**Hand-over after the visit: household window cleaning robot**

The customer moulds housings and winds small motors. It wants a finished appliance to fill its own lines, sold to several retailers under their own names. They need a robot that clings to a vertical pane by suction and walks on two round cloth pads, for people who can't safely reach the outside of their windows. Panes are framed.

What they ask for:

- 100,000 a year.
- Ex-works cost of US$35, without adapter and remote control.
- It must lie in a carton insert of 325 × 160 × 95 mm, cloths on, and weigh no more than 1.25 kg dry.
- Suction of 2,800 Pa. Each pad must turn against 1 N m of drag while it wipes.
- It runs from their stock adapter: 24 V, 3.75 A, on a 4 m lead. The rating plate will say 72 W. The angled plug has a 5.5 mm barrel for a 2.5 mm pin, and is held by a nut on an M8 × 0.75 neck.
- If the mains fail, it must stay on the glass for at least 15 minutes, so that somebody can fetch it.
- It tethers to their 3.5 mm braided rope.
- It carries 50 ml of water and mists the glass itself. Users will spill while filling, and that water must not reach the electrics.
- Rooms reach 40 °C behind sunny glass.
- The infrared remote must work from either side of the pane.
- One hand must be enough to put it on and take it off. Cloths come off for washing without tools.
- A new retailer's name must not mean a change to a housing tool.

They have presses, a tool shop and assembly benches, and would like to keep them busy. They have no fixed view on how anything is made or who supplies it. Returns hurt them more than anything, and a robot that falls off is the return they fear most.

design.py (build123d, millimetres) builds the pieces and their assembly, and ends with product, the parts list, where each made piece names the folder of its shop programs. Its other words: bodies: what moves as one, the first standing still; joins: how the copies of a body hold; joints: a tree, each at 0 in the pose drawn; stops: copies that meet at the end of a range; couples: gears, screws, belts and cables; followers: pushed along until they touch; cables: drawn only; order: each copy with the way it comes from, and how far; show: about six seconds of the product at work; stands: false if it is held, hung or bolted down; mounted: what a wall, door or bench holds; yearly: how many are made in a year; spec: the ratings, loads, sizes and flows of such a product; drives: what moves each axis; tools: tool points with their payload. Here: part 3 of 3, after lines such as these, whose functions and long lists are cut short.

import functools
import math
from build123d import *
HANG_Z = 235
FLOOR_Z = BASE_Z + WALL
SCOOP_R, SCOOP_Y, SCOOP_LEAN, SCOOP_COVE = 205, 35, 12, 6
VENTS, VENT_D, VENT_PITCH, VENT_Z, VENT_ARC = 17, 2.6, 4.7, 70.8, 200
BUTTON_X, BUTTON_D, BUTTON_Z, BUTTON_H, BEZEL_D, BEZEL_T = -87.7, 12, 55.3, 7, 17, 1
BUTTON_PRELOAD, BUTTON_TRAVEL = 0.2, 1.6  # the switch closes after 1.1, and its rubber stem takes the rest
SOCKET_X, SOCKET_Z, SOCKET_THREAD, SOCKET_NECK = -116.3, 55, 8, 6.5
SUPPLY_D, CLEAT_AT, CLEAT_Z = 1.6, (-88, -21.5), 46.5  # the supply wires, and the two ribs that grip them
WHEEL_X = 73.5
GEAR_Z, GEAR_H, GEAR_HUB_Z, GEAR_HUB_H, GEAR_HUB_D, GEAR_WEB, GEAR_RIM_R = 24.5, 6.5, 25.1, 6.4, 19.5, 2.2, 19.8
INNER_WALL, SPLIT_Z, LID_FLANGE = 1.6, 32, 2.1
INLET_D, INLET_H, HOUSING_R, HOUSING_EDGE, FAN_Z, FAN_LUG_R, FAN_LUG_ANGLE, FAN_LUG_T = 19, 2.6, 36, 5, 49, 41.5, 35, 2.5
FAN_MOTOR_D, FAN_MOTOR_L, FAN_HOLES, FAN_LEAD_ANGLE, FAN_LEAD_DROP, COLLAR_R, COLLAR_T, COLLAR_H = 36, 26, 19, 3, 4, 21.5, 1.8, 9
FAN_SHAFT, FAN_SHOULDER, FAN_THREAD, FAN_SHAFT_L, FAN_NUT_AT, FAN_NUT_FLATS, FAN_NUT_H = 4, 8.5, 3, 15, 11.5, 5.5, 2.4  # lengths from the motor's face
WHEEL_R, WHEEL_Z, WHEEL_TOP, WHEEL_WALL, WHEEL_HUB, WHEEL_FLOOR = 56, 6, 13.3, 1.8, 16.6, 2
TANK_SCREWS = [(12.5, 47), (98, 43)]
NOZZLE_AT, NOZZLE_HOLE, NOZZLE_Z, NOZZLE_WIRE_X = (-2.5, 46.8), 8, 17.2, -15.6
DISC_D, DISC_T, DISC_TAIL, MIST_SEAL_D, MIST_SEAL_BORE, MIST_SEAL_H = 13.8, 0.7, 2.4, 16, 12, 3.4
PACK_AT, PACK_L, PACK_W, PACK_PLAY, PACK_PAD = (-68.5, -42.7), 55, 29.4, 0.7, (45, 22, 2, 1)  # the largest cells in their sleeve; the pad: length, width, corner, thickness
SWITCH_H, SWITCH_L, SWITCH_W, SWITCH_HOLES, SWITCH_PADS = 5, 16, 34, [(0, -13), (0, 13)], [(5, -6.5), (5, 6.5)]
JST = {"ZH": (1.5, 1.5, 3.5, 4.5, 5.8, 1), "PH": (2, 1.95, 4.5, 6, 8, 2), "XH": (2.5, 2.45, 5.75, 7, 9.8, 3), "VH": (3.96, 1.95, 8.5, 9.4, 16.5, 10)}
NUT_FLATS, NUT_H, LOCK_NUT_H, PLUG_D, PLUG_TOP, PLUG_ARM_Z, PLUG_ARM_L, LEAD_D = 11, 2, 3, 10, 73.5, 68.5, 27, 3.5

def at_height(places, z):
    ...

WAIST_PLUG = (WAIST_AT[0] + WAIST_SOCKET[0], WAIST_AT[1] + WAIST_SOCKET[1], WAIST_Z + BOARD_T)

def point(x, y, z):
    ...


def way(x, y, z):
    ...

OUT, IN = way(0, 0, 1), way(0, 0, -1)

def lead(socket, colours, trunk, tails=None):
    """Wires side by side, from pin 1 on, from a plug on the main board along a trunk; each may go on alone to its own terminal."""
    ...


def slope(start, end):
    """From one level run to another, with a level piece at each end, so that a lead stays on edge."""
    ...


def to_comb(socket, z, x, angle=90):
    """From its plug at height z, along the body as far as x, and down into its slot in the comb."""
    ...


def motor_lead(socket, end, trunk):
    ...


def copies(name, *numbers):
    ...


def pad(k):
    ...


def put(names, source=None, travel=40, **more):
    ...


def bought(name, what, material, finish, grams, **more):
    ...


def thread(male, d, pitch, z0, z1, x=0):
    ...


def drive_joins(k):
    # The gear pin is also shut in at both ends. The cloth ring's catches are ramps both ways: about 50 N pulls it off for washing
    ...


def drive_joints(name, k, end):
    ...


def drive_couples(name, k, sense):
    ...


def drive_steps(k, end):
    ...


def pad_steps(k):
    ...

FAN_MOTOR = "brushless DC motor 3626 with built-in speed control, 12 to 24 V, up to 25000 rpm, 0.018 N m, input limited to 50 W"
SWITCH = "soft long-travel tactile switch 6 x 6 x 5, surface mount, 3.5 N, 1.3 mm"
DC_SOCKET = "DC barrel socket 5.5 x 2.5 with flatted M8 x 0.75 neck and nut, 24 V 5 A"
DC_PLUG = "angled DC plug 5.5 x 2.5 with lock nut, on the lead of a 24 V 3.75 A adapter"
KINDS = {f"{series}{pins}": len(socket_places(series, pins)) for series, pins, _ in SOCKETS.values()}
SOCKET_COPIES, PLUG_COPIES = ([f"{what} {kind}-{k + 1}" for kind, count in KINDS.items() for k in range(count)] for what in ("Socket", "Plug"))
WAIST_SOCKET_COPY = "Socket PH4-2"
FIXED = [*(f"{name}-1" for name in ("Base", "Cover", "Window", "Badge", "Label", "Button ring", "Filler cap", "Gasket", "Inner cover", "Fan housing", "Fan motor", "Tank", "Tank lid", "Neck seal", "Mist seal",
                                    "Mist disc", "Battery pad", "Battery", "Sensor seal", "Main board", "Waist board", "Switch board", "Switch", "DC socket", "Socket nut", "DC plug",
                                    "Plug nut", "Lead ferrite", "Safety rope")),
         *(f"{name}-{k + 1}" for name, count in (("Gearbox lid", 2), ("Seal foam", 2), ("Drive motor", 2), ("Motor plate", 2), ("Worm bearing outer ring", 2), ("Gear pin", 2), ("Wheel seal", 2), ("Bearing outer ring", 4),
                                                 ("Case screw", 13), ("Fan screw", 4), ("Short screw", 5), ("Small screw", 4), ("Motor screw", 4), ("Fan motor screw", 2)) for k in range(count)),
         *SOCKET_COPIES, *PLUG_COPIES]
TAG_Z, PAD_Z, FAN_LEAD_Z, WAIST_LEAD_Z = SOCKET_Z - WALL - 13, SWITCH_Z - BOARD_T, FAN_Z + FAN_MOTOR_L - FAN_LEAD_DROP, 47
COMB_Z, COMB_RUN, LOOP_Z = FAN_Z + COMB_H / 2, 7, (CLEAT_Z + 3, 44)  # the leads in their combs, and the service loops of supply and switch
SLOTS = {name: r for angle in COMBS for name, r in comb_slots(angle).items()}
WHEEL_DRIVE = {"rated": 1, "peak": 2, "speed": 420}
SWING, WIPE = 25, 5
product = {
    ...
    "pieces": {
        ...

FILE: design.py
        **bought("Fan motor shaft", FAN_MOTOR, "steel", "steel", 1.5, threads=[thread(True, FAN_THREAD, 0.5, FAN_SHOULDER, FAN_SHAFT_L)]),
        **bought("Mist disc", "piezo mesh atomiser disc 13.8 mm, 113 kHz, 1.5 W", "stainless steel", "stainless steel", 0.7),
        **bought("Battery", "lithium-ion pack 4 x 14500, 14.8 V 600 mAh, high-rate cells for 6 A, with balancing protection board and thermistor", "lithium-ion cells", "#1560d8 plastic", 85),
        **bought("Switch", SWITCH, "pa6", "black plastic", 0.25),
        **bought("Switch plunger", SWITCH, "pom", "grey plastic", 0.03),
        **{f"{what} {kind}": {"bought": f"JST {kind[:2]} {form}, {kind[2]} pins, {JST[kind[:2]][5]} A", "material": "pa6", "finish": "white plastic",
                              "grams": round(0.02 * JST[kind[:2]][0] ** 2 * int(kind[2]), 2)}
           for what, form in (("Socket", "board header"), ("Plug", "crimp plug")) for kind in KINDS},
        **bought("DC socket", DC_SOCKET, "brass, nickel-plated", "nickel", 5, threads=[thread(True, SOCKET_THREAD, 0.75, 0, SOCKET_NECK)]),
        **bought("Socket nut", DC_SOCKET, "brass, nickel-plated", "nickel", 0.9, threads=[thread(False, SOCKET_THREAD, 0.75, 0, NUT_H)]),
        **bought("DC plug", DC_PLUG, "PVC", "black plastic", 7),
        **bought("Plug nut", DC_PLUG, "brass, nickel-plated", "nickel", 1.6, threads=[thread(False, SOCKET_THREAD, 0.75, 0, LOCK_NUT_H)]),
        **bought("Lead ferrite", "ferrite bead 10 x 24, moulded onto the adapter's lead", "ferrite", "black plastic", 4),
        **bought("Safety rope", "braided polyester safety rope 3.5 mm, 150 kgf, 4 m, knotted", "fabric", "#77706a fabric", 1.5, flexible=True),
    },
    "bodies": {
        "lower pad": pad(2),
        "body": FIXED,
        "upper pad": pad(1),
        **{f"{name} gear": [f"Compound gear-{k}"] for k, name in ((1, "upper"), (2, "lower"))},
        **{f"{name} worm": [f"Worm-{k}", f"Drive motor shaft-{k}", f"Worm bearing inner ring-{k}"] for k, name in ((1, "upper"), (2, "lower"))},
        "impeller": ["Impeller-1", "Impeller shroud-1", "Impeller nut-1", "Fan motor shaft-1"],
        "button": ["Button-1"],
        "plunger": ["Switch plunger-1"],
    },
    "joins": [
        *drive_joins(1), *drive_joins(2),
        ["Impeller-1", "Fan motor shaft-1", "press"],
        ["Impeller shroud-1", "Impeller-1", "weld"], ["Tank lid-1", "Tank-1", "weld"],  # ultrasonic
        ["Filler cap-1", "Tank lid-1", "press"],
        *([f"{name}-1", "Cover-1", "glue"] for name in ("Window", "Badge", "Label", "Button ring")),
        ["Battery pad-1", "Base-1", "glue"], ["Battery-1", "Battery pad-1", "glue"], ["Sensor seal-1", "Main board-1", "glue"], ["Neck seal-1", "Tank lid-1", "glue"],
        ["Gasket-1", "Base-1", "press"], ["Switch-1", "Switch board-1", "solder"],
        *([socket, "Waist board-1" if socket == WAIST_SOCKET_COPY else "Main board-1", "solder"] for socket in SOCKET_COPIES),
        *([plug, socket, "press"] for plug, socket in zip(PLUG_COPIES, SOCKET_COPIES)),
        ["Safety rope-1", "Base-1", "tie"],
    ],
    "joints": [
        {"name": "lower wheel", "type": "hinge", "on": "lower pad", "moves": "body", "at": point(-WHEEL_X, 0, GEAR_Z), "axis": OUT},
        {"name": "upper wheel", "type": "hinge", "on": "body", "moves": "upper pad", "at": point(WHEEL_X, 0, GEAR_Z), "axis": OUT},
        {"name": "fan", "type": "hinge", "on": "body", "moves": "impeller", "at": point(0, 0, FAN_Z), "axis": IN},
        *drive_joints("upper", 1, 1), *drive_joints("lower", 2, -1),
        {"name": "button", "type": "slide", "on": "body", "moves": "button", "at": point(BUTTON_X, 0, BUTTON_Z), "axis": IN, "range": [0, BUTTON_TRAVEL]},
        {"name": "switch", "type": "slide", "on": "body", "moves": "plunger", "at": point(BUTTON_X, 0, BUTTON_Z), "axis": IN, "range": [0, BUTTON_TRAVEL]},
    ],
    "stops": [{"joint": "button", "at": 0, "between": ["Button-1", "Button ring-1"]}, {"joint": "button", "at": BUTTON_TRAVEL, "between": ["Button-1", "Switch board-1"]}],
    "followers": [{"joint": "switch", "between": ["Switch plunger-1", "Button-1"], "toward": -1}],
    "couples": [*drive_couples("upper", 1, -1), *drive_couples("lower", 2, 1)],
    "drives": [
        {"joint": "upper wheel", "by": ["Drive motor-1", "Drive motor shaft-1"], **WHEEL_DRIVE},
        {"joint": "lower wheel", "by": ["Drive motor-2", "Drive motor shaft-2"], **WHEEL_DRIVE},
        {"joint": "fan", "by": ["Fan motor-1", "Fan motor shaft-1"], "rated": 0.018, "peak": 0.025, "speed": 150000},
    ],
    "tools": [{"on": "Cloth-1", "at": point(WHEEL_X, 0, 0), "payload_kg": 0.05}],

    # Rails: 24 V, 3.75 A from the adapter, by the "supply" pair and a 5 A fuse. At most: fan 2.1 A, both wheel bridges together 1.45 A, mist and logic 0.15 A.
    # The charger (a CN3704 switcher, 16.8 V, 0.4 A, with its own end of charge and thermistor cut-out) is paused while the robot cleans.
    # VSYS, 5 A: 24 V or the 14.8 V pack, each by a pair of diodes; feeds the fan (4.2 A at its 50 W limit and 12 V, on 10 A plugs) and the 3.3 V, 0.5 A converter.
    # So the wheels stop and the fan holds on when the mains fail; the pack's switch latches itself, and stays on through a reset of the controller.
    # With 3 l/s through the cloths, the fan holds 2800 Pa at 23600 rpm and takes 27 W; at 25000 rpm it holds that up to 4 l/s.
    # On the pack it is slowed to 21500 rpm: 2300 Pa, 48 N on the two standing pads, 20 W and 1.5 A, which lasts 22 minutes.
    # Upper and lower motor: a DRV8870 bridge each, limited to 1.2 A, by the "upper motor" and "lower motor" pairs. Fan: its own driver, by VSYS, ground, speed and tacho wires.
    # Mist disc: a third bridge, a coil and a blocking capacitor, by the "mist" pair. Button (on, pause, off): the pack's switch and a controller input, by the "switch" pair. Battery: plus, thermistor, minus.
    # Waist board (lamps and infrared toward the glass): the four "waist" wires. Gyro, pressure sensor, lamps, buzzer and front receiver are on the main board.
    # From pin 1 on: supply black (the socket's sleeve), red (its centre pin); battery black (minus), white (thermistor), red (plus); fan yellow (tacho), blue (speed), black (ground), red (VSYS).
    "cables": [
        *motor_lead("upper motor", 1, [*to_comb("upper motor", 60, 44, 0), (SLOTS["upper motor"], -COMB_RUN, COMB_Z), (26, -30, COMB_Z), (26, -37, COMB_Z - 3)]),
        *motor_lead("lower motor", -1, [*to_comb("lower motor", 62, 44), (-COMB_RUN, SLOTS["lower motor"], COMB_Z), (-21, 33, COMB_Z), (-26, 37, COMB_Z - 3)]),
        # The waist lead runs past its plug and turns back, so that each wire joins pins of the same number
        *lead("waist", ("white",) * 4, [60, *slope((44, -16.8, 60), (14, -31, 52)), *slope((12, -33, 52), (-8, -37, WAIST_LEAD_Z)),
                                        *at_height([(-13, -37), (-13, WAIST_PLUG[1]), WAIST_PLUG[:2]], WAIST_LEAD_Z), (*WAIST_PLUG[:2], WAIST_PLUG[2] + JST["PH"][4])]),
        *lead("battery", ("black", "white", "red"), [*to_comb("battery", 70.5, 41, -90), (-COMB_RUN, -SLOTS["battery"], COMB_Z), (-22, -30, COMB_Z), (-32, -40, 41), (PACK_AT[0] + PACK_L / 2, -41, 41)]),
        # The cover's two leads lie in loops, so that they are plugged in and combed with the cover 70 mm off
        *lead("supply", ("black", "red"), [*to_comb("supply", 70, 42), *slope((-COMB_RUN, SLOTS["supply"], COMB_Z), (-58, 16, LOOP_Z[0])),
                                           *at_height([(-66, 15), (-66, 1), (-45, 1), (-45, CLEAT_AT[1]), (CLEAT_AT[0] - 9, CLEAT_AT[1]), (-99, -13)], LOOP_Z[0]), (-101, -1, TAG_Z), (-108, 0, TAG_Z)],
              [[(SOCKET_X + 1, side * 2, TAG_Z)] for side in (-1, 1)]),
        *lead("fan", ("yellow", "blue", "black", "red"), [FAN_LEAD_Z + 0.3, *(tuple(Vector(r, 0, FAN_LEAD_Z).rotate(Axis.Z, FAN_LEAD_ANGLE)) for r in (FAN_MOTOR_D / 2 + 8, FAN_MOTOR_D / 2 + 1.5))]),
        *lead("switch", ("white", "black"), [*to_comb("switch", 60, 44), (-20, SLOTS["switch"], COMB_Z), *slope((-27, 26, COMB_Z), (-49, 17, LOOP_Z[1])), *at_height([(-49, -12), (-57, -12), (-57, 0), (-66, 0)], LOOP_Z[1])],
              [[(BUTTON_X + x, y, LOOP_Z[1]), (BUTTON_X + x, y, PAD_Z)] for x, y in SWITCH_PADS]),
        *lead("mist", ("red", "black"), [*to_comb("mist", 56.7, 35), (-COMB_RUN, SLOTS["mist"], COMB_Z), (NOZZLE_WIRE_X, 38, COMB_Z - 2), (NOZZLE_WIRE_X, NOZZLE_AT[1], 46), (NOZZLE_WIRE_X, NOZZLE_AT[1], NOZZLE_Z + MIST_SEAL_H / 2),
                                         (NOZZLE_AT[0] - MIST_SEAL_D / 2 - 1.4, NOZZLE_AT[1], NOZZLE_Z + MIST_SEAL_H / 2)]),
        {"d": LEAD_D, "finish": "black rubber", "through": [["body", point(x, 0, PLUG_ARM_Z), way(-1, 0, 0)] for x in (SOCKET_X - PLUG_ARM_L, -HANG_Z)]},
    ],
    "order": [
        put("Base-1"), put(copies("Gear pin", 1, 2), OUT), *drive_steps(1, 1), *drive_steps(2, -1),
        put("Gasket-1", OUT), put("Inner cover-1", OUT),
        {"group": "impeller", "steps": [put("Impeller-1"), put("Impeller shroud-1", IN)]},
        {"group": "fan", "steps": [put("Fan housing-1"), put(["Fan motor-1", "Fan motor shaft-1"], OUT), put(copies("Fan motor screw", 1, 2), IN), put("@impeller", IN), put("Impeller nut-1", IN)]},
        put("@fan", OUT), put(copies("Fan screw", 1, 2, 3, 4), OUT),
        {"group": "nozzle", "steps": [put("Mist disc-1"), put("Mist seal-1", OUT)]}, put("@nozzle", OUT),
        {"group": "tank", "steps": [put("Tank-1"), put("Tank lid-1", OUT), put("Neck seal-1", OUT)]}, put("@tank", OUT), put(copies("Short screw", 1, 2), IN),
        {"group": "waist board", "steps": [put("Waist board-1"), put(WAIST_SOCKET_COPY, OUT)]}, put("@waist board", OUT), put(copies("Small screw", 1, 2), OUT),
        {"group": "main board", "steps": [put("Main board-1"), put([s for s in SOCKET_COPIES if s != WAIST_SOCKET_COPY], OUT), put("Sensor seal-1", IN)]},
        put("@main board", OUT), put(copies("Short screw", 3, 4, 5), OUT), put("Battery pad-1", OUT), put("Battery-1", OUT),
        {"group": "switch board", "steps": [put("Switch board-1"), put(["Switch-1", "Switch plunger-1"], OUT)]},
        {"group": "cover", "steps": [put("Cover-1"), put(["Window-1", "Badge-1", "Label-1", "Button ring-1"], OUT), put("Button-1", IN), put("@switch board", IN),
                                     put(copies("Small screw", 3, 4), IN), put("DC socket-1", IN), put("Socket nut-1", OUT)]},
        put(PLUG_COPIES, OUT), put("@cover", OUT, 70), put(copies("Case screw", 1, 2, 3, 4, 5), IN), put("Safety rope-1", in_place="tied"),
        *pad_steps(1), *pad_steps(2), put("Filler cap-1", OUT), put(["DC plug-1", "Plug nut-1", "Lead ferrite-1"], OUT),
    ],
    "show": [
        {"move": {"button": BUTTON_TRAVEL}, "seconds": 0.3},
        {"move": {"button": 0, "fan": 720}, "light": True, "seconds": 0.5},
        *({"move": {"lower wheel": side * SWING, "upper wheel": -side * WIPE * SWING, "fan": 720 + 2880 * beat}, "seconds": seconds}
          for side, beat, seconds in ((1, 0.5, 0.6), (-1, 1.5, 1.2), (1, 2.5, 1.2), (-1, 3.5, 1.2), (0, 4, 0.6))),
    ],
    "stands": False,
    "mounted": ["Cloth-2"],  # nothing is fixed: 2800 Pa presses each pad on the pane with 29 N, and friction holds it
    "spec": {
        "grams": 1100,
        "size": [145, 82, None],
        "volts": 24,
        "watts": 72,
        "loads": [{"joint": f"{name} wheel", "newton_metres": WHEEL_DRIVE["rated"]} for name in ("upper", "lower")],
        # Air from behind the upper cloth to a vent in the spine; water from the tank's upper end to the mist disc
        "flows": [{"of": "air", "bar": 0.028, "in": point(WHEEL_X + 24, 2, WHEEL_Z + 2), "out": point(0, SCOOP_Y - 5.5, VENT_Z), "bore": 2},
                  {"of": "water", "bar": 0.01, "in": point(*TANK_SCREWS[1], SPLIT_Z + 3), "out": point(*NOZZLE_AT, FLOOR_Z), "bore": 6}],
    },
}
